**Hollow joint actuator for rental robot arms**

**Who needs it**
- A firm that rents robot arms to packing and assembly plants by the month. Arms come back knocked, re-rigged and often emergency-stopped.
- It needs a complete strain wave joint actuator: motor, gear, holding brake, and absolute position at both motor and output.
- Volume: 800 a year.

**Performance**
- 140 N m average over a working cycle, 204 N m peak.
- 178 degrees per second at the output, with no end stops.
- Ratio 101:1, as set in the fleet's controllers.
- 25 kg payload; 258 N m tilting moment together with 1,000 N side load.
- Holds 140 N m with the power off.
- Survives emergency stops under full load.

**Fit**
- Output link: 16 M4 screws on a 77 mm circle, 90 mm pilot.
- Fixed link: 12 M4 screws on a 102 mm circle, 110 mm pilot. The body may not exceed that diameter.
- Length: 115 mm at most.
- Cable entries: within 85 mm of the axis.
- Clear passage through the centre for the user's cables and hoses: at least 28 mm.
- Mass: 4.2 kg at most.

**Supply and surroundings**
- Existing 220 V AC servo drive in a cabinet; 620 W motor power.
- Separate power and signal cables, up to 6.5 mm over the jacket.
- Indoors, 0 to 40 °C, dust and splashes: IP54.

**Service**
- The depot must be able to change cables and position electronics without opening the gear.

**Maker**
- A drive builder with its own machine shop, and regular suppliers of castings, forgings, mouldings, sheet metal, heat treatment, coatings, electronics and catalogue parts.

---

**What 101:1 asks of the motor**

178 degrees per second is 29.7 rpm, so at 101:1 the motor turns at 3,000 rpm. I assume 70% gear efficiency. The motor then needs 140 / (101 × 0.7) = 1.98 N m on average and 2.89 N m at peak. At 3,000 rpm, 1.98 N m is 622 W, which leaves nothing of the supply's 620 W.

The worst structural load is the tilting moment with its side load. The worst torsional load is an emergency stop, which I estimate at 350 N m, well above the working peak.

**Keeping the middle open**

Everything has to sit around the passage. A cup-shaped flexspline needs no outer flange, but it bolts down through its floor. Even with the passage cut to the permitted 28 mm, a cable tube and its gap take about 32 mm there. In a 61.7 mm barrel that leaves 15 mm a side. A ring of M4 heads takes 9 mm of it, which leaves 6 mm of diaphragm to flex; a hat-type gear has 14 mm. So I choose a size 25 hat-type gear, whose flange spreads outward into the body.

That flange is held, and the circular spline turns. With 200 and 202 teeth this gives 101:1; holding the circular spline would give 100:1.

A cased hollow motor behind the gear would save bonding and shrinking. But a 3 mm case inside the housing would cut a 90 mm stator to 84 mm, and torque falls roughly with the square of that: (84 / 90)² = 0.87. It also adds a coupling to the gear that has to be centred. I use a frameless motor: a 90 mm stator with a 15 mm stack, and a rotor on the gear's own input shaft. At 0.44 N m/A, 2.89 N m takes 6.57 A against a permitted 6.6 A. That is no margin, so seal drag or a stiff, cold gear will show up as lost peak torque.

The user's cables run in a 32 mm steel tube that turns with the output. Its 35 mm shank has about 0.5 mm all round inside the motor shaft, so nothing of the user's touches a fast part.

**Carrying the arm**

A crossed roller bearing surrounds the flexspline and carries the link's forces and tilting moment. On its 85 mm pitch circle the equivalent load is 1,000 + 2 × 258 / 0.085 = 7.1 kN. Against 35.8 kN static capacity that is a safety of 5. Against 21.8 kN dynamic capacity it gives about 24,000 hours at full speed. Its rings also hold the threads for both links, so link loads bypass the aluminium housing.

The output flange is steel, because links are changed often and its pilot takes the knocks. Sixteen M4 link screws at 4 kN each, with friction of 0.15, would grip 16 × 4,000 × 0.15 × 0.0385 = 370 N m, with only about 5% of it in hand in an emergency stop. A slipping link can work its screws loose and drop the arm. So the mounting sheet packed with each joint calls for class 12.9 screws on both links, tightened to 6 kN (about 4.3 N m), with hard washers on aluminium. Sixteen then grip 370 × 6 / 4 = 555 N m, and twelve about as much.

The flexspline's reaction is harder. Twelve M3 screws do nearly all the clamping of its flange. At 3.3 kN each they grip 12 × 3,300 × 0.15 × 0.052 = 309 N m: enough for 204 N m, not for the stop. I add three hardened 3 mm pins between that flange and the bearing's outer ring. At 350 N m each carries 350 / (3 × 0.052) = 2.24 kN, or 317 MPa in shear. The price is that both parts are finished together and stay a pair.

**Holding with the power off**

A brake on the output would need 140 / (2 × 0.35 × 0.034) = 5.9 kN of springs. On the motor shaft, 140 N m is only 1.39 N m even before gear losses help. Six springs give about 113 N, and two lining faces hold 2 × 0.35 × 113 × 0.034 = 2.7 N m.

The linings are bonded to a slotted 0.3 mm spring steel leaf. It is stiff in rotation, so there is no spline to rattle, and soft along the shaft. The armature gap is 0.2 mm, set by three spacers faced to suit each disc and armature. That is hand fitting, which I accept at 800 a year. This is a holding brake: the drive should slow the arm first, since repeated stops on the linings will wear them. The coil is sized to pull in over 0.35 mm, which leaves 0.15 mm for wear; how many undriven stops that allows is to be worked out before release.

**Reading the output from the back**

An encoder beside the output bearing would be direct, but its lead would have to cross a ring already full of screws, threads and pins. The cable tube already brings the output angle to the rear. There, two magnetic rings face one board from opposite sides, each 0.5 mm from its chip. The tube is screwed to the flange through a 1 mm disc, so it can tilt into its rear bearing rather than fight the output bearing.

**Stack, fits and materials**

The housing, rear plate and cover are turned from 6061 and then milled. A die casting would still need every seat, pilot and thread machined, and its heavy walls, 7 to 10 mm around the M3 threads, invite porosity. Turning also cuts the stator seat and the rear pilot in one chucking.

The stator is shrunk in with 0.09 mm of interference and adhesive. Between 20 and 100 °C, aluminium outgrows steel by 11.5 × 10⁻⁶ × 80 × 90 = 0.083 mm. That leaves only 0.007 mm of grip when hot, so the adhesive has to back it up. The shrunk stator also swells the rear pilot, by an estimated 0.04 mm, and that is the rear plate's play. The plate may jam in an empty housing, and assembly must know it.

The bulkhead is 7075. The motor shaft and cable tube are 42CrMo4, with hardened, ground seal lands. At 3,000 rpm the 45 mm lip runs at 7 m/s, so that seal is FKM. Brake iron is S235; the armature and brake plate are laser-cut and ground.

A 6709 bearing locates the shaft. The rear 6708 floats under a wave spring of about 60 N. One locknut clamps brake hub, leaf, rotor carrier, rear bearing and encoder hub.

I buy the gear set, output bearing, motor, coil, ball bearings, seals, encoder rings, plugs and glands. Eleven O-rings and three lip seals close the joints and keep grease from brake and motor.

**Wires, assembly and the depot**

Power and signal cables enter by two M12 glands in the cover. Their cores run round a walled channel, with enough length to lift the cover 40 mm while still plugged in. Motor and brake leads reach the rear through a window in the rear plate; the brake's pass behind the stator first.

Assembly runs from the output bearing backwards: flexspline and pins, bulkhead, greased gear and shaft, brake, rotor, then the housing lowered over the rotor. The rear plate, motor encoder and locknut follow, then flange and tube, board, output encoder and cover.

Six screws release the cover. They pass through the rear plate too, so three M2 screws keep that plate in place meanwhile. The gear stays shut.

The motor's magnetic ring sits under the locknut, and holding the shaft from the front would mean taking off the flange, which opens the gear. So the shaft's tail has four slots, 5 mm wide and 4 mm deep. Once the output's ring, the board, and the cable tube's retaining ring and rear O-ring are off, a tubular key slides over the tube into them, and a pin wrench turns the nut around it; the depot gets both tools. The nut is tightened to 30 N m and has a weak threadlocker, and I allow 60 N m to undo it. The wall is only 2 mm there, thread included, but each slot takes 60 / (4 × 0.0187) = 802 N on about 1.4 × 3 mm, or 191 MPa, which 42CrMo4 bears easily.

**Check against the brief**

- 140 N m average: not shown. The rated 4.5 A gives 1.98 N m, all of it used at 70% efficiency, before seal drag; the longer stack must cover that too. The winding's heat, an estimated 42 W, and the gear's, 0.3 × 622 = 187 W at full speed, must be worked into a temperature over the buyer's cycle, then tested at 40 °C; if the thermistor cuts the duty, the joint needs more cooling. Starting at 0 °C is also to be tested.
- 204 N m peak: not shown even warm, as 2.89 of the motor's 2.90 N m is gone before seal drag; missed with a stiff, cold gear, by how much is to be tested cold. The motor needs a longer stack, sized from that test; 14.5 mm of length and about 0.5 kg are free for it.
- 178 degrees per second, 101:1, no end stops and 220 V: met. 620 W: not shown at 140 N m and full speed together, 622 W before seal drag; the buyer is to be asked whether they coincide; if they do, the drive must supply more power or the speed must drop.
- 25 kg: to be checked against the arm's reach, which the brief doesn't give. 140 N m carries 25 kg at 0.57 m from the axis, before the arm's own weight.
- 258 N m with 1,000 N: met, static safety 5.
- Holding 140 N m unpowered: met, 2.7 N m against 1.39 N m at the motor.
- Emergency stops: pins sized for them; the link screws, fitted as the mounting sheet says, grip about 550 N m against 350 N m. Whether the gear's teeth bear that is to be confirmed by its maker; then to be tested.
- Link patterns and 110 mm body: met, 16 M4 on 77 mm and 12 on 102 mm, pilots 90 and 110 mm.
- Length: met, 100.5 mm against 115 mm. Cable entries: met, about 73 mm from the axis against 85 mm.
- Passage: met, 32 mm against 28 mm.
- Mass: the pieces add up to about 3.7 kg, against 4.2 kg; to be weighed.
- IP54: to be tested. The back relies on a ball bearing's own contact seals; if they leak, the cover needs a lip seal too.
- Cables up to 6.5 mm: met, the glands take 3 to 6.5 mm.
- Absolute position at both ends: provided. The board's circuit isn't part of this program, and must be checked before boards are ordered.
- Depot service: met for the cables, the board and both magnetic rings.
- 800 a year: suits turning and milling. The matched shims, spacers and pinned pairs are the slow steps; not costed.

The model below doesn't have the longer stack yet. That holds up its release, because the brief is missed without it.

design.py (build123d, millimetres) builds the pieces and their assembly, and ends with product, the parts list, where each made piece names the folder of its shop programs. Its other words: bodies: what moves as one, the first standing still; joins: how the copies of a body hold; joints: a tree, each at 0 in the pose drawn; after: joints that move first; stops: copies that meet at the end of a range; couples: gears, screws, belts and cables; springs: their two ends; cables: drawn only; order: each copy with the way it comes from, and how far; show: about six seconds of the product at work; stands: false if it is held, hung or bolted down; mounted: what a wall, door or bench holds; part_of: the larger machine; yearly: how many are made in a year; spec: the ratings, loads, sizes and flows of such a product; drives: what moves each axis; tools: tool points with their payload; unit: two parts of one bought reducer or screw; tolerances: datums, sizes and fits that matter, by piece. Part 1 of 2:

FILE: design.py
"""Hollow-shaft strain wave joint actuator, frame 110, 101:1, with brake and two absolute encoders.

Every screw and set screw goes in with a medium threadlocker that also seals, and the locknut with a weak one, since the depot must undo it; only the earth screw goes in dry, on its lock washer.
"""

import math

from build123d import *


# Names that end in _Y are stations behind the output face; _D are diameters, _R radii, _T thicknesses.
# Each piece has its axis on z and its front at z = 0. Angles run from the top (x), clockwise seen from the output.

# ---- Fits and edges
GEAR_PLAY = 0.01  # IT6: comes off each pilot between the circular spline and the front bearing
MOTOR_PLAY = 0.03  # comes off the housing's front pilot; all told the cam stands within 0.02 of the spline's axis (root sum square)
# Nothing comes off the housing's rear pilot: the shrunk stator swells that bore by 0.04, which is the rear plate's play
PILOT_PLAY = 0.06  # comes off the pilots of the cover and the brake body, which centre no part of the gear
SLIP = 0.02  # comes off every other pilot and keyed seat; the play of a bearing's ring that must slide
BOND = 0.05  # comes off a bonded seat
K5 = 0.01  # the interference of a bearing's ring, and of the cam on the shaft
SHRINK = 0.09  # the interference of the stator, which is dropped with adhesive into the heated housing and stays tight at 100 C
DEBURR, EDGE, LEAD = 0.2, 0.3, 0.5  # small and usual broken edge, lead-in chamfer
LIP_SLOPE = math.tan(math.radians(15))  # the cone that leads a seal's lip onto its land
PITCH = {2: 0.4, 2.5: 0.45, 3: 0.5, 4: 0.7, 12: 1.5}
CLEAR = {2: 2.4, 2.5: 2.9, 3: 3.4, 4: 4.5}
CAP_HEAD = {2: (3.8, 1.5), 2.5: (4.5, 2), 3: (5.5, 2.5)}  # ISO 4762: head, key
SINK_D = 6.72  # ISO 10642, M3
BUTTON_D, BUTTON_H = 4.7, 1.4  # ISO 7380, M2.5
KNURLS, KNURL_W = 24, 0.2  # the ribs round the tie screws' heads
RUN_OUT = 3  # pitches drilled past a blind thread

# ---- Outside
RIM_D, FLANGE_D, SPLINE_D, HUB_D, BORE_D = 110, 90, 86, 85, 32
SPLINE_Y, HUB_Y, RING_Y, FLEX_Y, BULKHEAD_Y = 6.5, 14.5, 16, 34.5, 38.5
HOUSING_Y, PLATE_Y, COVER_Y, BACK_Y = 42.5, 76.5, 80.5, 100.5  # the back is flat
RIM_CHAMFER = 1
AXIS_Z = RIM_D / 2

# ---- Hole patterns: radius, count, first angle, and the step if they are not evenly spaced
LOAD_HOLES = (38.5, 16, 0)  # size 25 gear unit's output face: 16 x M4 on 77
FLANGE_SCREWS = (LOAD_HOLES[0], 4, 56.25)
MOUNT_HOLES = (51, 12, 7.5)  # size 25 gear unit's fixed face: 12 holes on 102
TIE_R = 52
FRONT_SCREWS, REAR_SCREWS = (TIE_R, 12, 0), (TIE_R, 6, 0)
LOAD_THREAD, MOUNT_THREAD, FLANGE_THREAD, TIE_THREAD = 7, 8, 6, 10  # depths
HEAD_ROOM_D, FLANGE_SEAT, SCALLOP_DEPTH, NOTCH_DEPTH = 6, 3.5, 5, 3
# Three small screws hold the gear to the bulkhead, and three the rear plate to the housing, until the tie screws are in
GEAR_SCREWS, PLATE_SCREWS, SMALL_THREAD = (TIE_R, 3, 15), (TIE_R, 3, 30), 5
SMALL_SEAT_D, SMALL_SEAT = 4.4, 2.2  # DIN 974-1 counterbore for M2, between the O-ring and the rim
# Pilots centre each joint, so its one dowel only clocks it: pressed into one piece, free in the others
FLANGE_DOWEL, FRONT_DOWEL, REAR_DOWEL = (LOAD_HOLES[0], 1, 11.25), (TIE_R, 1, 45), (TIE_R, 1, 90)
DOWEL_D, DOWEL_L, DOWEL_ROOM, DOWEL_RUN_OUT, DOWEL_FREE_D = 3, 16, 0.3, 0.6, 3.1  # ISO 2338
FLANGE_DOWEL_Y, FRONT_DOWEL_Y, REAR_DOWEL_Y = 3.5, 31.5, 67
# Hardened pins take the shock of an emergency stop from the flexspline to the mounting ring. The gear's maker finishes
# their holes through both, with the pilot home, and the bulkhead shuts them in
SHEAR_PINS, SHEAR_PIN_L, SHEAR_PIN_Y = (TIE_R, 3, 75), 8, 30.3

# ---- Glands, M12 x 1.5
GLAND_ANGLE, GLAND_Y, FLAT_R, FLAT_Y = 17.5, 91, 54, 82.5
GLAND_THREAD, GLAND_AF, GLAND_D, GLAND_H, GLAND_MOUTH_D = 12, 14, 13.6, 19.2, 7.7
GLAND_BASE_H, GLAND_NUT_Z, GLAND_NUT_H, GLAND_ROUND = 2.5, 9.5, 4, 2.4
GLAND_STUD, GLAND_BORE_D, GLAND_SEAL_D, GLAND_SEAL_Z, GLAND_GRIP_D = 6, 8.6, 10, (8, 17), 6.5

# ---- Pilots and static seals: each O-ring is squeezed by a quarter
PILOT_D, FLEX_PILOT_D, GEAR_PILOT_D, SPIGOT_L = 96, 94, 68, 2.5
CORD, O_WIDTH, O_DEPTH = 1, 1.3, 0.75

# ---- Output bearing: the crossed roller bearing of a size 25 hat gear, whose rings are the mounting ring and the output hub
# C 21.8 kN and C0 35.8 kN against 7.1 kN at 258 N m of tilt: 24,000 hours at full speed, and a static safety of 5
ROLLER_Y, ROLLER_PITCH_D, ROLLER_D, ROLLERS, HUB_END_Y = 28, 85, 6, 40, 35
FLEX_SPIGOT_D, FLEX_SPIGOT_Y = 91, 32.8

# ---- Ball bearings and lip seals: bore, outside, width
FRONT_BEARING, FRONT_BEARING_Y = (45, 55, 6), 33.5  # 6709; it locates the shaft, and is C3 since both rings are pressed in, with retaining compound
REAR_BEARING, REAR_BEARING_Y = (40, 50, 6), 71  # 6708; its outer ring floats against the wave spring
TUBE_BEARING, TUBE_BEARING_Y = (35, 44, 5), 94.2  # 6707; its contact seals close the back
WAVE_BEARING, WAVE_Y = (45, 61, 9), 9.5
OUTPUT_SEAL = (HUB_D, 95, 5)
SHAFT_SEAL, SHAFT_SEAL_Y = (45, 52, 4), 41.5
TUBE_SEAL, CAM_SEAL_Y = (37, 47, 4), 20.5
LIP_GRIP = 0.3
CLIP, CLIP_GROOVE = (43.6, 47.8, 0.8), 0.9  # spiral ring for a 45 shaft
TUBE_CLIP, TUBE_CLIP_GROOVE = (34, 38, 0.6), 0.7  # spiral ring for a 35 shaft
WAVE_SPRING, WAVES, WAVE_SPRING_FREE, WAVE_SPRING_ROOM = (46, 49.8, 0.4), 5, 2, 1  # 62 N/mm
WAVE_SPRING_BITE = 0.1  # it is drawn this far into each face that it presses
SHIM, NIP = (52.2, 54.8, 0.8), 0.02  # ground to suit each front bearing, so that the brake body nips the outer ring

# ---- Gear
RATIO = 101  # 200 teeth on the flexspline, 202 in the circular spline
WAVE = 0.3  # the cam's rise and fall about its mean radius
TEETH_Y, TEETH_END_Y, FLEX_MOUTH_Y, DIAPHRAGM_Y, DIAPHRAGM_T = SPLINE_Y + SPIGOT_L, 19.5, 8.5, 36, 0.5
FLEX_BORE_D, FLEX_BARREL_D, FLEX_TEETH_D, SPLINE_BORE_D = 61.7, 62.4, 63.4, 63.6
CAM_Y, CAM_BORE_D, CAM_SHOULDER_D, CAM_FLANGE_Y, CAM_END_Y, CAM_FLANGE_D = 7.8, 38, 48.5, 19.5, 27.5, 59
CAM_SCREWS = (27, 6, 0)
WAVE_END_Y = WAVE_Y + WAVE_BEARING[2]

# ---- Output tube
TUBE_Y, TUBE_CHAMFER, MOUTH_D = 2, 0.7, 35
# It is screwed to the flange by the rim of a thin disc, which is stiff in torsion but lets it tilt into its rear bearing with under 2 kN/mm
TUBE_DISC_D, TUBE_DISC_Y, TUBE_DISC_T, TUBE_ROOT_R, TUBE_SCREWS, TUBE_THREAD = 62, 6, 1, 0.5, (28, 6, 0), 3.7
FLANGE_RECESS_D, DISC_RELIEF_D, DISC_RELIEF, NOSE_SEAT_D, NOSE_PLAY = 65, 51, 0.5, 37, 0.2
TUBE_D, TUBE_LAND_END_Y = TUBE_BEARING[0], CAM_SEAL_Y + TUBE_SEAL[2]  # the shank passes through the seal without touching it
TUBE_CONE_END_Y = TUBE_LAND_END_Y + (TUBE_SEAL[0] - TUBE_D) / 2 / LIP_SLOPE
TUBE_DISC_END_Y = TUBE_DISC_Y + TUBE_DISC_T
TUBE_GROOVE_D, TUBE_GROOVE_W = TUBE_D - 2 * O_DEPTH, 1.5  # its O-ring seals and drives the bearing's inner ring
TUBE_GROOVE_Y = TUBE_BEARING_Y + (TUBE_BEARING[2] - TUBE_GROOVE_W) / 2
NOSE_GROOVE_D, NOSE_GROOVE_Y = NOSE_SEAT_D - 2 * O_DEPTH, 3  # its O-ring keeps the grease in

# ---- Motor shaft and bulkhead
# One locknut clamps brake hub, leaf, rotor carrier, rear bearing and encoder hub against the shoulder behind the seal's land
SHAFT_Y, SHAFT_FLANGE_END_Y, SHAFT_END_Y = CAM_SEAL_Y + TUBE_SEAL[2], 30, 87.5
SHAFT_BORE_D, SHAFT_SHOULDER_D, SEAT_D, SEAT_Y, SEAT_SHOULDER_D = 36, 47.5, 41, 49, 42.8
LAND_D = SHAFT_SEAL[0] - 0.15  # at the bottom of h11, so that the front bearing passes over it without touching
LAND_END_Y = SEAT_Y - (LAND_D - SEAT_SHOULDER_D) / 2 / LIP_SLOPE
NUT_THREAD, NUT_PITCH, RELIEF_D, RELIEF_Y, RELIEF_W = 40, 0.75, 38.9, 83.3, 1.1  # 6g, so that the rear bearing passes over its crests
KEY_W, KEY_SUNK, KEY_STANDS = 2, 1.2, 1  # DIN 6885 A
ROTOR_KEY, ENCODER_KEY = (SEAT_D, 56, 12), (REAR_BEARING[0], 80, 6)  # seat, middle, length
TAIL_SLOTS, TAIL_SLOT_W, TAIL_SLOT_DEPTH = (19, 4, 45), 5, 4  # a tubular key, slid over the output tube, holds the shaft here while the locknut turns
NOSE_Y, NOSE_D, NOSE_BORE_D, WEB_Y, BRAKE_Y = 32, 59.5, 52.5, 37, 41
FRONT_BEARING_END_Y, REAR_BEARING_END_Y = FRONT_BEARING_Y + FRONT_BEARING[2], REAR_BEARING_Y + REAR_BEARING[2]

# ---- Brake
BRAKE_D, BRAKE_BORE_D, POLE_Y = 92, 48, 48.5
BRAKE_SEAL_D = FRONT_BEARING[1]  # its O-ring lies in the mouth of the front bearing's seat, and keeps the gear's grease from the body's screw holes
BRAKE_NOSE_Y = FRONT_BEARING_END_Y + SHIM[2] - NIP
COIL_POCKET, COIL_PLAY, COIL_SUNK = (58, 77, 5.5), 0.1, 0.4  # inner and outer diameter, depth
BRAKE_R = 42
BODY_SCREWS, SPACERS, SPRINGS = (BRAKE_R, 6, 15), (BRAKE_R, 3, 30), (BRAKE_R, 6, 0)
BODY_SEAT_D, BODY_SEAT, SPACER_THREAD = 5, 3, 5.3
AIR_GAP, ARMATURE_T, BRAKE_PLATE_T = 0.2, 2, 2.8
DISC, LEAF_T = (60, 77, 1.05), 0.3  # two linings, bonded to a spring steel leaf that gives along the axis and has no backlash
BOND_LINE = 0.05  # the heat-cured epoxy under each lining, pressed to stops
LEAF_SLOT_RS, LEAF_SLOT_W, LEAF_BRIDGES, LEAF_SLOT_ARC, LEAF_PLAY = (24.75, 28.75), 1.5, 3, 108, 0.1
ARMATURE_Y = POLE_Y + AIR_GAP
DISC_Y = ARMATURE_Y + ARMATURE_T
LEAF_Y = DISC_Y + DISC[2] + BOND_LINE
CARRIER_Y = LEAF_Y + LEAF_T
REAR_DISC_Y = CARRIER_Y + BOND_LINE
BRAKE_PLATE_Y = REAR_DISC_Y + DISC[2]
ARMATURE_D, BRAKE_HUB_D = 93, 47
BRAKE_PLATE_BORE_D = 48.5  # the plate runs close to the carrier inside and to the housing's ledge outside, and keeps the dust from the motor
SPACER_D, SPACER_BORE_D, GUIDE_D = 5, 3.2, 5.1  # the spacers are faced as a set to suit the bonded disc and the armature, and give the air gap within 0.05
SPRING_D, SPRING_WIRE, SPRING_COILS, SPRING_FREE, SPRING_POCKET_D, SPRING_POCKET = 4.5, 0.7, 4.5, 8.1, 4.8, 6
LEAD_ANGLE, LEAD_SLOT_W, LEAD_SLOT_DEPTH, LEAD_NOTCH_W, LEAD_NOTCH_R = 210, 4, 4, 6, 44.5
TUNNEL_W, TUNNEL_R, TUNNEL_CORNER, STATOR_NOTCH_W, STATOR_NOTCH_R = 9, 47.7, 3, 7, 44  # the coil's plug passes behind the stator here

# ---- Motor
STATOR_D, STATOR_BORE_D, STATOR_Y, STACK = 90, 66, 60, 15
SLOTS, POLES, MOTOR_GAP = 24, 20, 0.4
YOKE_T, TOOTH_W, SHOE_T, SLOT_MOUTH, END_TURN, COIL_GAP, LINK_T = 2.8, 4, 1, 2, 2.6, 0.3, 1
LEAD_RING, LEAD_RING_Y = (84.4, 87.6, 1), STATOR_Y + STACK
ROTOR_Y, ROTOR_L, ROTOR_BORE_D, MAGNET_T, MAGNET_W = 59.5, 16, 56, 2.3, 8.4
COLLAR_Y, COLLAR_D, ROTOR_SEAT_END_Y, CARRIER_BOSS_D = 57.7, 58, 68.5, 45
NUT_T, NUT_D, NUT_PINS, NUT_PIN_D, NUT_PIN_DEPTH = 3.6, 48, (22.1, 4, 0), 2, 2.4
LEDGE_Y, LEDGE_D, STATOR_MOUTH_Y, UNDERCUT_D, UNDERCUT_W = 56.5, 88, 73.5, 90.5, 1.1

# ---- Rear plate and cover
PLATE_NOSE_D, PLATE_SPIGOT_BORE_D, PLATE_BORE_D = 54.5, 93.4, 46
PLATE_WEB_Y, DECK_UNDER_Y, DECK_Y = REAR_BEARING_END_Y + WAVE_SPRING_ROOM, 79, 83.5
WINDOW_R, WINDOW, WINDOW_CORNER, TRIM_T = 41, (9.4, 15), 3, 0.6  # every plug of the motor and the brake passes through it
EARTH_SCREW = (38.7, 1, 300)
CHANNEL_D, FLOOR_Y, COVER_BORE_D, COVER_RELIEF_D, COVER_RELIEF = 95.6, 98, 36, 41, 0.5
GUARD_BORE_D, GUARD_D, PLATE_GUARD_Y, COVER_GUARD_Y = 67.5, 70.5, 84.5, 89  # a wall on each keeps the leads off the encoders' hubs

# ---- Encoders and plugs
SCALE = (50, 64, 1)  # nonius ring, 64 pole pairs
READ_HEIGHT = 1.4  # a chip of 0.9 and a gap of 0.5, good from 0.3 to 0.7; the board's spacers are faced to share it between both rings
BOARD_Y, BOARD_T = 85, 1.6
BOARD_END_Y = BOARD_Y + BOARD_T
BOARD_BORE_D, BOARD_NECK_D, BOARD_D, BOARD_SECTOR, BOARD_CORNER = 50.4, 70, 89, (-20, 196), 1.5
POST_R, POST_ANGLES, POST_D, POST_BORE_D = 40.5, (-12, 82, 153), 5, 2.7
MOTOR_SCALE_Y, OUTPUT_SCALE_Y = BOARD_Y - READ_HEIGHT - SCALE[2], BOARD_END_Y + READ_HEIGHT
NUT_Y, OUTPUT_SCALE_END_Y = MOTOR_SCALE_Y + SCALE[2], OUTPUT_SCALE_Y + SCALE[2]
MOTOR_SLEEVE_D, MOTOR_DISC_Y = 44.5, 81
OUTPUT_HUB_Y, OUTPUT_DISC_D, OUTPUT_DISC_END_Y, OUTPUT_SLEEVE_D, OUTPUT_HUB_END_Y = 88.2, 66, 90.4, 44, 93.8
TUBE_CLIP_Y = OUTPUT_SCALE_END_Y - TUBE_CLIP[2]  # the output's hub stops on this ring, and its set screws bear on two flats
GRUB, GRUB_L, GRUB_Y, GRUB_ANGLES, GRUB_FLAT_R, GRUB_FLAT_W = 2.5, 4, 91.8, (-45, 45), 17.2, 3
GH_PITCH, GH_DEPTH, GH_HEIGHT, GH_MATED, GH_R = 1.25, 4.25, 4.05, 7.3, 40  # JST GH, top entry
SIGNAL, THERMISTOR, COIL, BRAKE_SUPPLY = (10, 101), (2, 142), (3, 165), (4, 186)  # ways, angle: no plug fits another's socket
POWER_ANGLE, POWER_R, POWER_Z, POWER_PITCH, POWER_SOCKET_L, POWER_PLUG_L, POWER_FOOT = 246, 40.7, 5.8, 3, 10, 8, (6, 1.2)
POWER_SCREWS = ((POWER_R, -13), (POWER_R, 4.5))  # out from the axis, along the plug
LUG_T, LUG_REACH, LUG_BARREL_D, LOCK_WASHER = 0.8, 8, 2.8, (3.2, 6, 0.4)

UP = (Align.CENTER, Align.CENTER, Align.MIN)
DOWN = (Align.CENTER, Align.CENTER, Align.MAX)


# ---- Sketches and features that several pieces share

def chamfered(corners):
    """The (diameter, z) points of a half section whose corners are (diameter, station) or (diameter, station, chamfer)."""
    front, points = min(c[1] for c in corners), []
    for before, (d, y, *cut), after in zip(corners[-1:] + corners[:-1], corners, corners[1:] + corners[:1]):
        for toward in (before, after) if cut else (None,):
            part = cut[0] / math.hypot((toward[0] - d) / 2, toward[1] - y) if cut else 0
            step = ((toward[0] - d) * part, (toward[1] - y) * part) if cut else (0, 0)
            points.append((round(d + step[0], 4), round(y + step[1] - front, 4)))
    return points


def section(corners):
    with BuildSketch(Plane.XZ) as half:
        with BuildLine():
            Polyline([(d / 2, z) for d, z in chamfered(corners)], close=True)
        make_face()
    return half.sketch


def sleeve(bore, outside, length, edge=0):
    cut = (edge,) if edge else ()
    return [(bore, 0, *cut), (outside, 0, *cut), (outside, length, *cut), (bore, length, *cut)]


def o_ring_step(bore, face, way):
    """The corners from a pilot bore out to its face, with the step for an O-ring; way is 1 if the face looks to the rear."""
    floor, wide = face - way * O_DEPTH, bore + 2 * O_WIDTH
    return [(bore, floor, EDGE), (wide, floor), (wide, face)][::-way]


def polar(r, angle):
    return r * math.cos(math.radians(angle)), r * math.sin(math.radians(angle))


def angles(pattern):
    _, count, first, *step = pattern
    return [first + k * (step[0] if step else 360 / count) for k in range(count)]


def on_front(pattern, z=0):
    """Places on a face that looks to the output, for holes that go in toward the rear."""
    return Locations([Rot(0, 0, a) * Pos(pattern[0], 0, z) * Rot(180, 0, 0) for a in angles(pattern)])


def on_rear(pattern, z):
    return Locations([Rot(0, 0, a) * Pos(pattern[0], 0, z) for a in angles(pattern)])


def bore(d, depth):
    Cylinder(d / 2, depth, align=DOWN, mode=Mode.SUBTRACT)


def tapped(size, depth):
    bore(size, depth)
    bore(size - PITCH[size], depth + RUN_OUT * PITCH[size])


def reamed(depth):
    bore(DOWEL_D, depth)
    bore(DOWEL_D - 0.2, depth + DOWEL_RUN_OUT)


def chamfered_hole(d, mouth, depth=None):
    CounterSinkHole(d / 2, d / 2 + mouth, depth, counter_sink_angle=90)


def scallops(pattern, z):
    """Seats for screws' heads that are open to the rim."""
    with BuildSketch(Plane.XY.offset(z)) as seats:
        with PolarLocations(pattern[0] + HEAD_ROOM_D / 2, *pattern[1:]):
            SlotCenterToCenter(HEAD_ROOM_D, HEAD_ROOM_D)
    return seats.sketch


def keyway(seat_d, length):
    Box(seat_d / 2 + KEY_STANDS, KEY_W, length, align=(Align.MIN, Align.CENTER, Align.MIN), mode=Mode.SUBTRACT)


def groove(floor_d, rim_d, z):
    with BuildSketch(Plane.XY.offset(z)) as ring:
        Circle(rim_d / 2)
        Circle(floor_d / 2, mode=Mode.SUBTRACT)
    return ring.sketch


def lead_notch():
    with BuildSketch() as notch:
        with PolarLocations(LEAD_NOTCH_R + LEAD_NOTCH_W / 2, 1, LEAD_ANGLE):
            SlotCenterToCenter(LEAD_NOTCH_W, LEAD_NOTCH_W)
    return notch.sketch


def radial(r, angle, z):
    """A place whose z points away from the axis and whose y points to the output."""
    return Rot(0, 0, angle) * Pos(r, 0, z) * Rot(0, 90, 0) * Rot(0, 0, -90)


# ---- Output

FLANGE = [(MOUTH_D, 0, LEAD), (FLANGE_D, 0, LEAD), (FLANGE_D, SPLINE_Y, EDGE), (GEAR_PILOT_D - SLIP, SPLINE_Y),
          (GEAR_PILOT_D - SLIP, TEETH_Y, EDGE), (FLANGE_RECESS_D, TEETH_Y), (FLANGE_RECESS_D, TUBE_DISC_END_Y),
          (TUBE_DISC_D, TUBE_DISC_END_Y, DEBURR), (TUBE_DISC_D, TUBE_DISC_Y), (DISC_RELIEF_D, TUBE_DISC_Y), (DISC_RELIEF_D, TUBE_DISC_Y - DISC_RELIEF),
          (NOSE_SEAT_D, TUBE_DISC_Y - DISC_RELIEF, LEAD), (NOSE_SEAT_D, TUBE_Y - NOSE_PLAY), (MOUTH_D, TUBE_Y - NOSE_PLAY)]
FLANGE_DOWEL_DEPTH = SPLINE_Y - FLANGE_DOWEL_Y + DOWEL_ROOM


def make_output_flange():
    with BuildPart() as flange:
        revolve(section(FLANGE), Axis.Z)
        with on_front(LOAD_HOLES):
            chamfered_hole(CLEAR[4], DEBURR)
        with on_front(FLANGE_SCREWS):
            CounterBoreHole(CLEAR[3] / 2, HEAD_ROOM_D / 2, FLANGE_SEAT)
        with on_rear(FLANGE_DOWEL, SPLINE_Y):
            chamfered_hole(DOWEL_FREE_D, LEAD, FLANGE_DOWEL_DEPTH)
        with on_rear(TUBE_SCREWS, TUBE_DISC_Y):
            tapped(2.5, TUBE_THREAD)
    return flange.part


def tube_section(stock=0):
    """stock is what the lathe leaves on a diameter for the grinder."""
    nose, disc, land, shank = NOSE_SEAT_D - NOSE_PLAY, TUBE_DISC_D - SLIP, TUBE_SEAL[0] + stock, TUBE_D - SLIP + stock
    return [(BORE_D, TUBE_Y, TUBE_CHAMFER), (nose, TUBE_Y, EDGE), (nose, TUBE_DISC_Y), (disc, TUBE_DISC_Y, EDGE), (disc, TUBE_DISC_END_Y),
            (land, TUBE_DISC_END_Y), (land, TUBE_LAND_END_Y), (shank, TUBE_CONE_END_Y), (shank, BACK_Y, LEAD + stock / 2), (BORE_D, BACK_Y, LEAD)]


def make_output_tube():
    with BuildPart() as tube:
        revolve(section(tube_section()), Axis.Z)
        disc_edges = tube.edges().filter_by(GeomType.CIRCLE).filter_by_position(Axis.Z, TUBE_DISC_Y - TUBE_Y, TUBE_DISC_END_Y - TUBE_Y)
        fillet(disc_edges.sort_by(SortBy.RADIUS)[:2], TUBE_ROOT_R)
        extrude(groove(NOSE_GROOVE_D, NOSE_SEAT_D, NOSE_GROOVE_Y - TUBE_Y), TUBE_GROOVE_W, mode=Mode.SUBTRACT)
        extrude(groove(*TUBE_CLIP[:2], TUBE_CLIP_Y - TUBE_Y), TUBE_CLIP_GROOVE, mode=Mode.SUBTRACT)
        extrude(groove(TUBE_GROOVE_D, TUBE_D, TUBE_GROOVE_Y - TUBE_Y), TUBE_GROOVE_W, mode=Mode.SUBTRACT)
        with Locations([radial(GRUB_FLAT_R, a, GRUB_Y - TUBE_Y) for a in GRUB_ANGLES]):
            Box(TUBE_D / 2, GRUB_FLAT_W, TUBE_D / 2 - GRUB_FLAT_R, align=UP, mode=Mode.SUBTRACT)
        with on_front(TUBE_SCREWS):
            Hole(CLEAR[2.5] / 2)
    return tube.part


# ---- The fixed stack, from the front

def make_bearing_shim():
    with BuildPart() as shim:
        revolve(section(sleeve(*SHIM)), Axis.Z)
    return shim.part


BULKHEAD = [(NOSE_BORE_D, NOSE_Y, EDGE), (NOSE_D, NOSE_Y, LEAD), (NOSE_D, WEB_Y), (FLEX_PILOT_D - GEAR_PLAY, WEB_Y, EDGE), (FLEX_PILOT_D - GEAR_PLAY, BULKHEAD_Y),
            (RIM_D, BULKHEAD_Y, LEAD), (RIM_D, HOUSING_Y, EDGE), (PILOT_D - MOTOR_PLAY, HOUSING_Y), (PILOT_D - MOTOR_PLAY, HOUSING_Y + SPIGOT_L, EDGE),
            (BRAKE_D, HOUSING_Y + SPIGOT_L, EDGE), (BRAKE_D, BRAKE_Y), *o_ring_step(BRAKE_SEAL_D - K5, BRAKE_Y, 1),
            (FRONT_BEARING[1] - K5, FRONT_BEARING_Y), (NOSE_BORE_D, FRONT_BEARING_Y)]


def make_bulkhead():
    with BuildPart() as bulkhead:
        revolve(section(BULKHEAD), Axis.Z)
        with on_front(FRONT_SCREWS):
            Hole(CLEAR[3] / 2)
        with on_rear(FRONT_DOWEL, HOUSING_Y - NOSE_Y):
            chamfered_hole(DOWEL_FREE_D, LEAD)
        with on_rear(GEAR_SCREWS, HOUSING_Y - NOSE_Y):
            CounterBoreHole(CLEAR[2] / 2, SMALL_SEAT_D / 2, SMALL_SEAT)
        with on_front(BODY_SCREWS):
            Hole(2.5 / 2)
    return bulkhead.part


HOUSING = [(RIM_D, HOUSING_Y, EDGE), (RIM_D, PLATE_Y, EDGE), *o_ring_step(PILOT_D, PLATE_Y, 1), (PILOT_D, STATOR_MOUTH_Y),
           (STATOR_D - SHRINK, STATOR_MOUTH_Y, LEAD), (STATOR_D - SHRINK, STATOR_Y), (LEDGE_D, STATOR_Y), (LEDGE_D, LEDGE_Y, EDGE), (PILOT_D, LEDGE_Y),
           *o_ring_step(PILOT_D, HOUSING_Y, -1)]
HOUSING_L = PLATE_Y - HOUSING_Y
HOUSING_DOWEL_DEPTHS = (FRONT_DOWEL_Y + DOWEL_L - HOUSING_Y + DOWEL_ROOM, PLATE_Y - REAR_DOWEL_Y + DOWEL_ROOM)


def tunnel():
    with BuildSketch() as way_through:
        with PolarLocations(TUNNEL_R - TUNNEL_W / 2, 1, LEAD_ANGLE):
            RectangleRounded(TUNNEL_W, TUNNEL_W, TUNNEL_CORNER)
    return way_through.sketch


def make_motor_housing():
    with BuildPart() as housing:
        revolve(section(HOUSING), Axis.Z)
        extrude(groove(LEDGE_D, UNDERCUT_D, STATOR_Y - HOUSING_Y), UNDERCUT_W, mode=Mode.SUBTRACT)
        with on_front(FRONT_SCREWS):
            tapped(3, TIE_THREAD)
        with on_front(FRONT_DOWEL):
            reamed(HOUSING_DOWEL_DEPTHS[0])
        with on_rear(REAR_SCREWS, HOUSING_L):
            tapped(3, TIE_THREAD)
        with on_rear(PLATE_SCREWS, HOUSING_L):
            tapped(2, SMALL_THREAD)
        with on_rear(REAR_DOWEL, HOUSING_L):
            reamed(HOUSING_DOWEL_DEPTHS[1])
        extrude(tunnel(), HOUSING_L, mode=Mode.SUBTRACT)
    return housing.part


PLATE_SPIGOT_Y = PLATE_Y - SPIGOT_L
PLATE = [(REAR_BEARING[1] + SLIP, REAR_BEARING_Y, LEAD), (PLATE_NOSE_D, REAR_BEARING_Y, EDGE), (PLATE_NOSE_D, PLATE_SPIGOT_Y),
         (PILOT_D, PLATE_SPIGOT_Y, EDGE), (PILOT_D, PLATE_Y), (RIM_D, PLATE_Y, EDGE), (RIM_D, COVER_Y, EDGE),
         (PILOT_D - PILOT_PLAY, COVER_Y), (PILOT_D - PILOT_PLAY, DECK_Y, LEAD), (GUARD_D, DECK_Y), (GUARD_D, PLATE_GUARD_Y, EDGE),
         (GUARD_BORE_D, PLATE_GUARD_Y, EDGE), (GUARD_BORE_D, COVER_Y), (PLATE_BORE_D, COVER_Y, EDGE), (PLATE_BORE_D, PLATE_WEB_Y),
         (REAR_BEARING[1] + SLIP, PLATE_WEB_Y)]
POSTS = [polar(POST_R, a) for a in POST_ANGLES]
SOCKET_SCREWS = [polar(math.hypot(u, v), POWER_ANGLE + math.degrees(math.atan2(v, u))) for u, v in POWER_SCREWS]


def make_rear_plate():
    with BuildPart() as plate:
        revolve(section(PLATE), Axis.Z)
        with BuildSketch(Plane.XY.offset(DECK_UNDER_Y - REAR_BEARING_Y)):  # room for the end turns
            Circle(PLATE_SPIGOT_BORE_D / 2)
            Circle(PLATE_NOSE_D / 2, mode=Mode.SUBTRACT)
        extrude(amount=PLATE_SPIGOT_Y - DECK_UNDER_Y, mode=Mode.SUBTRACT)
        with BuildSketch():  # window for the motor's and the brake's leads
            with PolarLocations(WINDOW_R, 1, LEAD_ANGLE):
                RectangleRounded(*WINDOW, WINDOW_CORNER)
        extrude(amount=DECK_Y - REAR_BEARING_Y, mode=Mode.SUBTRACT)
        for pattern, d in ((REAR_SCREWS, CLEAR[3]), (EARTH_SCREW, 3)):
            with on_front(pattern):
                Hole(d / 2)
        with on_front(REAR_DOWEL, PLATE_Y - REAR_BEARING_Y):
            chamfered_hole(DOWEL_FREE_D, LEAD)
        with on_rear(PLATE_SCREWS, COVER_Y - REAR_BEARING_Y):
            CounterBoreHole(CLEAR[2] / 2, SMALL_SEAT_D / 2, SMALL_SEAT)
        with Locations(POSTS + SOCKET_SCREWS):
            Hole(2.5 / 2)
    return plate.part


TUBE_BEARING_END_Y = TUBE_BEARING_Y + TUBE_BEARING[2]
COVER = [(RIM_D, COVER_Y, EDGE), (RIM_D, BACK_Y, EDGE), (COVER_BORE_D, BACK_Y, EDGE), (COVER_BORE_D, TUBE_BEARING_END_Y + COVER_RELIEF),
         (COVER_RELIEF_D, TUBE_BEARING_END_Y + COVER_RELIEF), (COVER_RELIEF_D, TUBE_BEARING_END_Y), (TUBE_BEARING[1] + SLIP, TUBE_BEARING_END_Y),
         (TUBE_BEARING[1] + SLIP, TUBE_BEARING_Y, LEAD), (GUARD_BORE_D, TUBE_BEARING_Y), (GUARD_BORE_D, COVER_GUARD_Y, EDGE),
         (PILOT_D, COVER_GUARD_Y), *o_ring_step(PILOT_D, COVER_Y, -1)]
COVER_DOWEL_DEPTH = REAR_DOWEL_Y + DOWEL_L - COVER_Y + DOWEL_ROOM
GLAND_ANGLES = (-GLAND_ANGLE, GLAND_ANGLE)  # power, signals


def make_rear_cover():
    with BuildPart() as cover:
        revolve(section(COVER), Axis.Z)
        extrude(groove(GUARD_D, CHANNEL_D, COVER_GUARD_Y - COVER_Y), FLOOR_Y - COVER_GUARD_Y, mode=Mode.SUBTRACT)  # the leads' channel
        with on_rear(REAR_SCREWS, BACK_Y - COVER_Y):
            Hole(CLEAR[3] / 2)
        extrude(scallops(REAR_SCREWS, BACK_Y - COVER_Y), -NOTCH_DEPTH, mode=Mode.SUBTRACT)
        with on_front(REAR_DOWEL):
            chamfered_hole(DOWEL_FREE_D, LEAD, COVER_DOWEL_DEPTH)
        with Locations([radial(FLAT_R, a, FLAT_Y - COVER_Y) for a in GLAND_ANGLES]):
            Box(RIM_D / 4, BACK_Y - FLAT_Y, RIM_D / 2 - FLAT_R, align=(Align.CENTER, Align.MAX, Align.MIN), mode=Mode.SUBTRACT)
        with Locations([radial(FLAT_R, a, GLAND_Y - COVER_Y) for a in GLAND_ANGLES]):
            bore(GLAND_THREAD, GLAND_STUD + PITCH[GLAND_THREAD])
    return cover.part


# ---- Rotor train

def shaft_section(stock=0):
    spigot, front, land = TUBE_SEAL[1] + K5 + stock, FRONT_BEARING[0] + K5 + stock, LAND_D + stock
    seat, rear, tail = SEAT_D - SLIP + stock, REAR_BEARING[0] + K5 + stock, REAR_BEARING[0] - SLIP + stock
    return [(CAM_BORE_D, SHAFT_Y), (spigot, SHAFT_Y, EDGE + stock / 2), (spigot, CAM_END_Y), (CAM_FLANGE_D, CAM_END_Y, EDGE),
            (CAM_FLANGE_D, SHAFT_FLANGE_END_Y, EDGE), (SHAFT_SHOULDER_D, SHAFT_FLANGE_END_Y), (SHAFT_SHOULDER_D, FRONT_BEARING_Y),
            (front, FRONT_BEARING_Y), (front, FRONT_BEARING_END_Y - LEAD), (land, FRONT_BEARING_END_Y), (land, LAND_END_Y),
            (SEAT_SHOULDER_D + stock, SEAT_Y), (seat, SEAT_Y), (seat, REAR_BEARING_Y - 2 * LEAD), (rear, REAR_BEARING_Y - LEAD),
            (rear, REAR_BEARING_END_Y - LEAD), (tail, REAR_BEARING_END_Y), (tail, RELIEF_Y), (NUT_THREAD, RELIEF_Y + RELIEF_W),
            (NUT_THREAD, SHAFT_END_Y, LEAD), (SHAFT_BORE_D, SHAFT_END_Y, EDGE), (SHAFT_BORE_D, SHAFT_FLANGE_END_Y)]


def make_motor_shaft():
    with BuildPart() as shaft:
        revolve(section(shaft_section()), Axis.Z)
        extrude(groove(*CLIP[:2], FRONT_BEARING_END_Y - SHAFT_Y), CLIP_GROOVE, mode=Mode.SUBTRACT)
        extrude(groove(RELIEF_D, SEAT_D, RELIEF_Y - SHAFT_Y), RELIEF_W, mode=Mode.SUBTRACT)
        for seat, middle, length in (ROTOR_KEY, ENCODER_KEY):
            with BuildSketch(radial(seat / 2 - KEY_SUNK, 0, middle - SHAFT_Y)):
                SlotOverall(length, KEY_W, rotation=90)
            extrude(amount=KEY_W, mode=Mode.SUBTRACT)
        with on_front(CAM_SCREWS):
            Hole(CLEAR[2.5] / 2)
        with on_rear(TAIL_SLOTS, SHAFT_END_Y - SHAFT_Y):
            Box(NUT_THREAD - SHAFT_BORE_D, TAIL_SLOT_W, TAIL_SLOT_DEPTH, align=DOWN, mode=Mode.SUBTRACT)
    return shaft.part


CARRIER = [(SEAT_D, CARRIER_Y, EDGE), (BRAKE_HUB_D, CARRIER_Y, EDGE), (BRAKE_HUB_D, COLLAR_Y), (COLLAR_D, COLLAR_Y, EDGE), (COLLAR_D, ROTOR_Y),
           (ROTOR_BORE_D - BOND, ROTOR_Y), (ROTOR_BORE_D - BOND, ROTOR_SEAT_END_Y, LEAD), (CARRIER_BOSS_D, ROTOR_SEAT_END_Y),
           (CARRIER_BOSS_D, REAR_BEARING_Y, EDGE), (SEAT_D, REAR_BEARING_Y, DEBURR)]


def make_rotor_carrier():
    with BuildPart() as carrier:
        revolve(section(CARRIER), Axis.Z)
        keyway(SEAT_D, REAR_BEARING_Y - CARRIER_Y)
    return carrier.part


def make_locknut():
    with BuildPart() as nut:
        revolve(section(sleeve(NUT_THREAD, NUT_D, NUT_T)), Axis.Z)
        chamfer(nut.edges().filter_by(GeomType.CIRCLE).group_by(SortBy.RADIUS)[-1], EDGE)
        with on_rear(NUT_PINS, NUT_T):
            bore(NUT_PIN_D, NUT_PIN_DEPTH)
    return nut.part


# ---- Brake

BRAKE_BODY = [(SHAFT_SEAL[1], BRAKE_NOSE_Y, EDGE), (SHIM[1], BRAKE_NOSE_Y, DEBURR), (SHIM[1], BRAKE_Y),
              (BRAKE_D - PILOT_PLAY, BRAKE_Y, LEAD), (BRAKE_D - PILOT_PLAY, POLE_Y, EDGE),
              (BRAKE_BORE_D, POLE_Y, EDGE), (BRAKE_BORE_D, SHAFT_SEAL_Y + SHAFT_SEAL[2]), (SHAFT_SEAL[1], SHAFT_SEAL_Y + SHAFT_SEAL[2])]
POLE_Z = POLE_Y - BRAKE_NOSE_Y


def make_brake_body():
    with BuildPart() as body:
        revolve(section(BRAKE_BODY), Axis.Z)
        with BuildSketch(Plane.XY.offset(POLE_Z)):
            Circle(COIL_POCKET[1] / 2)
            Circle(COIL_POCKET[0] / 2, mode=Mode.SUBTRACT)
        extrude(amount=-COIL_POCKET[2], mode=Mode.SUBTRACT)
        with on_rear((BRAKE_R, 1, LEAD_ANGLE), POLE_Z):
            Box(BRAKE_D - COIL_POCKET[1], LEAD_SLOT_W, LEAD_SLOT_DEPTH, align=DOWN, mode=Mode.SUBTRACT)
        with on_rear(SPRINGS, POLE_Z):
            bore(SPRING_POCKET_D, SPRING_POCKET)
        with on_rear(SPACERS, POLE_Z):
            tapped(3, SPACER_THREAD)
        with on_rear(BODY_SCREWS, POLE_Z):
            CounterBoreHole(CLEAR[2.5] / 2, BODY_SEAT_D / 2, BODY_SEAT)
    return body.part


def make_armature():
    with BuildPart() as armature:
        revolve(section(sleeve(BRAKE_BORE_D, ARMATURE_D, ARMATURE_T)), Axis.Z)
        extrude(lead_notch(), ARMATURE_T, mode=Mode.SUBTRACT)
        with on_front(SPACERS):
            Hole(GUIDE_D / 2)
    return armature.part


def make_brake_plate():
    with BuildPart() as plate:
        revolve(section(sleeve(BRAKE_PLATE_BORE_D, ARMATURE_D, BRAKE_PLATE_T)), Axis.Z)
        extrude(lead_notch(), BRAKE_PLATE_T, mode=Mode.SUBTRACT)
        with on_rear(SPACERS, BRAKE_PLATE_T):
            CounterSinkHole(CLEAR[3] / 2, SINK_D / 2, counter_sink_angle=90)
    return plate.part


def make_friction_disc():
    with BuildPart() as disc:
        revolve(section(sleeve(*DISC)), Axis.Z)
    return disc.part


# Radius and middle of each slot: the two rows are staggered, and leave six spring arms between them
LEAF_SLOTS = [(r, a) for r, first in zip(LEAF_SLOT_RS, (180 / LEAF_BRIDGES, 0)) for a in angles((r, LEAF_BRIDGES, first))]


def make_brake_leaf():
    with BuildPart() as leaf:
        with BuildSketch():
            Circle(DISC[1] / 2)
            Circle((SEAT_D + LEAF_PLAY) / 2, mode=Mode.SUBTRACT)
            Rectangle(SEAT_D / 2 + KEY_STANDS, KEY_W + LEAF_PLAY, align=(Align.MIN, Align.CENTER), mode=Mode.SUBTRACT)
            for r, a in LEAF_SLOTS:
                SlotArc(Edge.make_circle(r, start_angle=a - LEAF_SLOT_ARC / 2, end_angle=a + LEAF_SLOT_ARC / 2), LEAF_SLOT_W, mode=Mode.SUBTRACT)
        extrude(amount=LEAF_T)
    return leaf.part


BRAKE_HUB = sleeve(SEAT_D, BRAKE_HUB_D, LEAF_Y - SEAT_Y, DEBURR)


def make_brake_hub():
    with BuildPart() as hub:
        revolve(section(BRAKE_HUB), Axis.Z)
        keyway(SEAT_D, LEAF_Y - SEAT_Y)
    return hub.part


SPACER = sleeve(SPACER_BORE_D, SPACER_D, BRAKE_PLATE_Y - POLE_Y)
SPRING_L = SPRING_POCKET + AIR_GAP


def make_brake_spacer():
    with BuildPart() as spacer:
        revolve(section(SPACER), Axis.Z)
    return spacer.part


def make_brake_spring():
    with BuildPart() as spring:
        revolve(section(sleeve(SPRING_D - 2 * SPRING_WIRE, SPRING_D, SPRING_L)), Axis.Z)
    return spring.part


# ---- Encoders

MOTOR_HUB = [(REAR_BEARING[0], REAR_BEARING_END_Y, EDGE), (MOTOR_SLEEVE_D, REAR_BEARING_END_Y, EDGE), (MOTOR_SLEEVE_D, MOTOR_DISC_Y),
             (SCALE[1], MOTOR_DISC_Y, DEBURR), (SCALE[1], MOTOR_SCALE_Y), (SCALE[0] - SLIP, MOTOR_SCALE_Y), (SCALE[0] - SLIP, NUT_Y, DEBURR),
             (REAR_BEARING[0], NUT_Y, EDGE)]
OUTPUT_HUB = [(SCALE[1] + SLIP, OUTPUT_HUB_Y, DEBURR), (OUTPUT_DISC_D, OUTPUT_HUB_Y, EDGE), (OUTPUT_DISC_D, OUTPUT_DISC_END_Y),
              (OUTPUT_SLEEVE_D, OUTPUT_DISC_END_Y), (OUTPUT_SLEEVE_D, OUTPUT_HUB_END_Y, EDGE), (TUBE_D, OUTPUT_HUB_END_Y, EDGE),
              (TUBE_D, OUTPUT_SCALE_END_Y, EDGE), (SCALE[1] + SLIP, OUTPUT_SCALE_END_Y)]


def make_motor_encoder_hub():
    with BuildPart() as hub:
        revolve(section(MOTOR_HUB), Axis.Z)
        keyway(REAR_BEARING[0], NUT_Y - REAR_BEARING_END_Y)
    return hub.part


def make_output_encoder_hub():
    with BuildPart() as hub:
        revolve(section(OUTPUT_HUB), Axis.Z)
        with Locations([radial(OUTPUT_SLEEVE_D / 2, a, GRUB_Y - OUTPUT_HUB_Y) for a in GRUB_ANGLES]):
            bore(GRUB, GRUB_L + 1)
    return hub.part


def make_encoder_board():
    with BuildPart() as board:
        with BuildSketch() as outline:
            with BuildLine():
                rim = CenterArc((0, 0), BOARD_D / 2, BOARD_SECTOR[0], BOARD_SECTOR[1] - BOARD_SECTOR[0])
                Polyline(rim @ 1, (0, 0), rim @ 0)
            make_face()
            Circle(BOARD_NECK_D / 2)
            fillet([v for v in outline.vertices() if abs(v.Y) > 1], BOARD_CORNER)
            Circle(BOARD_BORE_D / 2, mode=Mode.SUBTRACT)
            with Locations(POSTS):
                Circle(POST_BORE_D / 2, mode=Mode.SUBTRACT)
        extrude(amount=BOARD_T)
    return board.part


POST = sleeve(POST_BORE_D, POST_D, BOARD_Y - DECK_Y)


def make_board_spacer():
    with BuildPart() as post:
        revolve(section(POST), Axis.Z)
    return post.part


# ---- Bought: the gear set, size 25, hat type, matched to its ground wave generator, with its flanges machined to order
# Its teeth are plain bands, and its flexspline is round and clear of both bearing and spline

def make_circular_spline():
    corners = [(SPLINE_D, SPLINE_Y, EDGE), (SPLINE_D, HUB_Y, EDGE), (GEAR_PILOT_D - GEAR_PLAY, HUB_Y), (GEAR_PILOT_D - GEAR_PLAY, TEETH_END_Y, LEAD),
               (SPLINE_BORE_D, TEETH_END_Y, EDGE), (SPLINE_BORE_D, TEETH_Y + 0.2, EDGE), (GEAR_PILOT_D, TEETH_Y + 0.2),
               *o_ring_step(GEAR_PILOT_D, SPLINE_Y, -1)]
    with BuildPart() as spline:
        revolve(section(corners), Axis.Z)
        for pattern, d in ((LOAD_HOLES, CLEAR[4]), (FLANGE_SCREWS, CLEAR[3]), (FLANGE_DOWEL, DOWEL_FREE_D)):
            with on_front(pattern):
                Hole(d / 2)
    return spline.part


def make_flexspline():
    back = DIAPHRAGM_Y + DIAPHRAGM_T
    corners = [(FLEX_BORE_D, FLEX_MOUTH_Y), (FLEX_TEETH_D, FLEX_MOUTH_Y, EDGE), (FLEX_TEETH_D, TEETH_END_Y), (FLEX_BARREL_D, TEETH_END_Y + 1),
               (FLEX_BARREL_D, DIAPHRAGM_Y, 1), (FLEX_SPIGOT_D, DIAPHRAGM_Y, 1), (FLEX_SPIGOT_D, FLEX_SPIGOT_Y),
               (FLEX_PILOT_D - GEAR_PLAY, FLEX_SPIGOT_Y, EDGE), (FLEX_PILOT_D - GEAR_PLAY, FLEX_Y), (RIM_D, FLEX_Y, LEAD), (RIM_D, BULKHEAD_Y, EDGE),
               (FLEX_PILOT_D, BULKHEAD_Y, EDGE), (FLEX_PILOT_D, back), (FLEX_BORE_D, back, 1.2)]
    with BuildPart() as flexspline:
        revolve(section(corners), Axis.Z)
        extrude(groove(PILOT_D, PILOT_D + 2 * O_WIDTH, BULKHEAD_Y - FLEX_MOUTH_Y), -O_DEPTH, mode=Mode.SUBTRACT)
        for pattern, d in ((FRONT_SCREWS, CLEAR[3]), (GEAR_SCREWS, CLEAR[2]), (FRONT_DOWEL, DOWEL_FREE_D)):
            with on_front(pattern):
                Hole(d / 2)
        with on_rear(SHEAR_PINS, BULKHEAD_Y - FLEX_MOUTH_Y):
            chamfered_hole(DOWEL_D, EDGE)
    return flexspline.part


def make_wave_cam():
    major = WAVE_BEARING[0] + 2 * WAVE
    corners = [(CAM_BORE_D, CAM_Y, LEAD), (major + EDGE, CAM_Y, LEAD), (major + EDGE, WAVE_END_Y), (CAM_SHOULDER_D, WAVE_END_Y, EDGE),
               (CAM_SHOULDER_D, CAM_FLANGE_Y), (CAM_FLANGE_D, CAM_FLANGE_Y, EDGE), (CAM_FLANGE_D, CAM_END_Y, EDGE),
               *o_ring_step(TUBE_SEAL[1], CAM_END_Y, 1), (TUBE_SEAL[1], CAM_SEAL_Y), (CAM_BORE_D, CAM_SEAL_Y, EDGE)]
    with BuildPart() as cam:
        revolve(section(corners), Axis.Z)
        with BuildSketch():
            Circle(CAM_SHOULDER_D / 2)
            Ellipse(major / 2, major / 2 - 2 * WAVE, mode=Mode.SUBTRACT)
        extrude(amount=WAVE_END_Y - CAM_Y, mode=Mode.SUBTRACT)
        extrude(groove(*CLIP[:2], WAVE_Y - CLIP_GROOVE - CAM_Y), CLIP_GROOVE, mode=Mode.SUBTRACT)
        with on_front(CAM_SCREWS):
            Hole(2.5 / 2)
    return cam.part


def make_wave_bearing():
    small, large, width = WAVE_BEARING
    race, ball, balls, mean = 1.7, 5.5, 23, (small + large) / 4
    with BuildPart() as bearing:
        with BuildSketch():
            for d, mode in ((large, Mode.ADD), (large - 2 * race, Mode.SUBTRACT), (small + 2 * race, Mode.ADD), (small, Mode.SUBTRACT)):
                Ellipse(d / 2 + WAVE, d / 2 - WAVE, mode=mode)
        extrude(amount=width)
        with Locations([Rot(0, 0, a) * Pos(mean + WAVE * math.cos(math.radians(2 * a)), 0, width / 2) * Rot(0, 0, 90) for a in angles((mean, balls, 8))]):
            Sphere(ball / 2)
    return bearing.part


# ---- Bought: bearings and seals

def make_inner_ring(size):
    small, large, width = size
    shoulder = small + 0.34 * (large - small)
    with BuildPart() as ring:
        revolve(section([(small, 0, EDGE), (shoulder, 0), (shoulder, width), (small, width, EDGE)]), Axis.Z)
        with Locations((0, 0, width / 2)):
            Torus((small + large) / 4, 0.125 * (large - small) + 0.02, mode=Mode.SUBTRACT)
    return ring.part


def make_outer_ring(size, balls):
    # Balls and both seals are one piece with it, and the cage is left out
    small, large, width = size
    shoulder, lip = large - 0.32 * (large - small), small + 0.34 * (large - small) + 0.1
    corners = [(shoulder, 0), (large, 0, EDGE), (large, width, EDGE), (shoulder, width), (shoulder, width - 0.3), (lip, width - 0.3),
               (lip, width - 0.7), (shoulder, width - 0.7), (shoulder, 0.7), (lip, 0.7), (lip, 0.3), (shoulder, 0.3)]
    with BuildPart() as ring:
        revolve(section(corners), Axis.Z)
        with on_rear(((small + large) / 4, balls, 5), width / 2):
            Sphere(0.125 * (large - small), rotation=(0, 0, 90))
    return ring.part


def raceway(reach):
    """The corners of a ring's vee, from the front; reach is 1 for the outer ring, -1 for the inner."""
    shoulder, apex = ROLLER_PITCH_D + reach, ROLLER_PITCH_D + reach * ROLLER_D * math.sqrt(2) - 0.1
    half = abs(apex - shoulder) / 2
    return [(shoulder, ROLLER_Y - half), (apex, ROLLER_Y), (shoulder, ROLLER_Y + half)]

SEAL_END_Y = RING_Y + OUTPUT_SEAL[2]


def make_roller_inner_ring():
    shoulder = ROLLER_PITCH_D - 1
    corners = [(HUB_D - 2 * (RING_Y - HUB_Y) * LIP_SLOPE, HUB_Y), (HUB_D, RING_Y), (HUB_D, SEAL_END_Y + LEAD), (shoulder, SEAL_END_Y + 2 * LEAD), *raceway(-1),
               (shoulder, HUB_END_Y, LEAD), (GEAR_PILOT_D, HUB_END_Y, LEAD), *o_ring_step(GEAR_PILOT_D, HUB_Y, -1)]
    with BuildPart() as ring:
        revolve(section(corners), Axis.Z)
        with on_front(LOAD_HOLES):
            tapped(4, LOAD_THREAD)
        with on_front(FLANGE_SCREWS):
            tapped(3, FLANGE_THREAD)
        with on_front(FLANGE_DOWEL):
            reamed(FLANGE_DOWEL_Y + DOWEL_L - HUB_Y + DOWEL_ROOM)
    return ring.part


def make_roller_outer_ring():
    # Its scallops and holes are machined to order. The rollers are one piece with it, and their loading plug is left out
    shoulder, floor, length = ROLLER_PITCH_D + 1, FLEX_SPIGOT_Y - DEBURR, FLEX_Y - RING_Y
    corners = [(OUTPUT_SEAL[1], RING_Y, LEAD), (RIM_D, RING_Y, RIM_CHAMFER), (RIM_D, FLEX_Y, EDGE), (FLEX_PILOT_D, FLEX_Y, EDGE), (FLEX_PILOT_D, floor),
               (FLEX_SPIGOT_D - LEAD, floor), (FLEX_SPIGOT_D - LEAD, FLEX_Y), (shoulder, FLEX_Y, EDGE), *raceway(1)[::-1],
               (shoulder, SEAL_END_Y, EDGE), (OUTPUT_SEAL[1], SEAL_END_Y)]
    with BuildPart() as ring:
        revolve(section(corners), Axis.Z)
        extrude(groove(PILOT_D, PILOT_D + 2 * O_WIDTH, length), -O_DEPTH, mode=Mode.SUBTRACT)
        with on_front(FRONT_SCREWS):
            Hole(CLEAR[3] / 2)
        extrude(scallops(FRONT_SCREWS, 0), SCALLOP_DEPTH, mode=Mode.SUBTRACT)
        with on_front(MOUNT_HOLES):
            tapped(4, MOUNT_THREAD)
            chamfered_hole(4, DEBURR, MOUNT_THREAD)
        with on_rear(GEAR_SCREWS, length):
            tapped(2, SMALL_THREAD)
        with on_rear(FRONT_DOWEL, length):
            chamfered_hole(DOWEL_FREE_D, LEAD, FLEX_Y - FRONT_DOWEL_Y + DOWEL_ROOM)
        with on_rear(SHEAR_PINS, length):
            reamed(FLEX_Y - SHEAR_PIN_Y + DOWEL_ROOM)
        with Locations([Rot(0, 0, a) * Pos(ROLLER_PITCH_D / 2, 0, ROLLER_Y - RING_Y) * Rot(0, 45 if k % 2 else -45, 0) for k, a in enumerate(angles((0, ROLLERS, 4)))]):
            Cylinder(ROLLER_D / 2, ROLLER_D - 0.3, rotation=(0, 0, 90))
    return ring.part


def make_lip_seal(size):
    """Its closed face is at z = 0, and its lip points to +z."""
    shaft, outside, width = size
    corners = [(shaft + 0.4, 0), (outside, 0, EDGE), (outside, width, EDGE), (outside - 2, width), (outside - 2, 1.2), (shaft + 2.6, 1.2),
               (shaft + 2.6, width - 0.5), (shaft + 0.8, width - 0.5), (shaft - 2 * LIP_GRIP, width - 1.1), (shaft - 2 * LIP_GRIP, width - 1.4), (shaft + 0.4, 1)]
    with BuildPart() as seal:
        revolve(section(corners), Axis.Z)
    return seal.part


def make_o_ring(bore_d):
    with BuildPart() as ring:
        Torus((bore_d + CORD) / 2, CORD / 2)
    return ring.part


def make_plain_ring(size, edge=0):
    with BuildPart() as ring:
        revolve(section(sleeve(*size, edge)), Axis.Z)
    return ring.part


def make_spiral_ring(size):
    with BuildPart() as ring:
        revolve(section(sleeve(*size)), Axis.Z, 345)
    return ring.part


def make_wave_spring():
    small, large, thick = WAVE_SPRING
    rise = (WAVE_SPRING_ROOM + 2 * WAVE_SPRING_BITE - thick) / 2
    rims = [Edge.make_spline([(*polar(d / 2, a), rise * (1 + math.sin(math.radians(WAVES * a)))) for a in range(2, 360, 4)]) for d in (small, large)]
    with BuildPart() as spring:
        add(Solid.extrude(Face.make_surface_from_curves(*rims), (0, 0, thick)))
    return spring.part


# ---- Bought: the frameless motor

def make_stator_core():
    with BuildPart() as core:
        with BuildSketch():
            Circle(STATOR_BORE_D / 2 + SHOE_T)
            with PolarLocations(STATOR_BORE_D / 2, SLOTS, 180 / SLOTS):
                Rectangle(4 * SHOE_T, SLOT_MOUTH, mode=Mode.SUBTRACT)
            with PolarLocations((STATOR_D + STATOR_BORE_D) / 4 - YOKE_T / 2, SLOTS):
                Rectangle((STATOR_D - STATOR_BORE_D) / 2, TOOTH_W)
            Circle(STATOR_BORE_D / 2, mode=Mode.SUBTRACT)
        extrude(amount=STACK)
        revolve(section(sleeve(STATOR_D - 2 * YOKE_T, STATOR_D, STACK)), Axis.Z)
        with PolarLocations(STATOR_NOTCH_R, 1, LEAD_ANGLE):
            Box(YOKE_T, STATOR_NOTCH_W, STACK, align=(Align.MIN, Align.CENTER, Align.MIN), mode=Mode.SUBTRACT)
    return core.part


COIL_R = (STATOR_BORE_D / 2 + SHOE_T + 0.3, STATOR_D / 2 - YOKE_T - 0.5)


def make_stator_winding():
    length = STACK + 2 * END_TURN
    with BuildPart() as coil:  # it widens outward to fill its half of both slots
        for r in COIL_R:
            with BuildSketch(radial(r, 0, length / 2)):
                RectangleRounded(2 * r * math.tan(math.pi / SLOTS) - COIL_GAP, length, END_TURN)
        loft(ruled=True)
        with Locations(radial(COIL_R[0], 0, length / 2)):
            Box(TOOTH_W, STACK, COIL_R[1] - COIL_R[0], align=UP, mode=Mode.SUBTRACT)
    with BuildPart() as winding:
        with PolarLocations(0, SLOTS):
            add(coil.part)
        with BuildSketch(Plane.XY.offset(length)):  # the links from coil to coil
            Circle(COIL_R[1] - 2)
            Circle(COIL_R[0] + 2, mode=Mode.SUBTRACT)
        extrude(amount=-LINK_T)
    return winding.part


def make_rotor():
    outside = STATOR_BORE_D / 2 - MOTOR_GAP
    with BuildPart() as rotor:
        with BuildSketch():
            with PolarLocations(outside - MAGNET_T, POLES):
                Rectangle(2 * MAGNET_T + 1, MAGNET_W)
            Circle(outside, mode=Mode.INTERSECT)
            Circle(outside - MAGNET_T)
            Circle(ROTOR_BORE_D / 2, mode=Mode.SUBTRACT)
        extrude(amount=ROTOR_L)
        chamfer(rotor.edges().filter_by(GeomType.CIRCLE).group_by(SortBy.RADIUS)[0], EDGE)
    return rotor.part


# ---- Bought: glands, plugs and fasteners

def make_cable_gland():
    corners = [(GLAND_BORE_D, -GLAND_STUD), (GLAND_THREAD, -GLAND_STUD, LEAD), (GLAND_THREAD, 0), (GLAND_D, 0), (GLAND_D, GLAND_H),
               (GLAND_MOUTH_D, GLAND_H), (GLAND_MOUTH_D, GLAND_SEAL_Z[1]), (GLAND_SEAL_D, GLAND_SEAL_Z[1]),
               (GLAND_SEAL_D, GLAND_SEAL_Z[0]), (GLAND_BORE_D, GLAND_SEAL_Z[0])]
    with BuildPart() as gland:
        revolve(Pos(0, 0, -GLAND_STUD) * section(corners), Axis.Z)
        fillet(gland.edges().group_by(Axis.Z)[-1].sort_by(SortBy.RADIUS)[-1], GLAND_ROUND)
        for z, height in ((0, GLAND_BASE_H), (GLAND_NUT_Z, GLAND_NUT_H)):
            with BuildSketch(Plane.XY.offset(z)):
                RegularPolygon(GLAND_AF / 2, 6, major_radius=False)
                Circle(GLAND_AF / 2 + 0.9, mode=Mode.INTERSECT)
                Circle(GLAND_THREAD / 2, mode=Mode.SUBTRACT)
            extrude(amount=height)
    return gland.part


def gh_width(ways):
    return (ways - 1) * GH_PITCH + 4.5
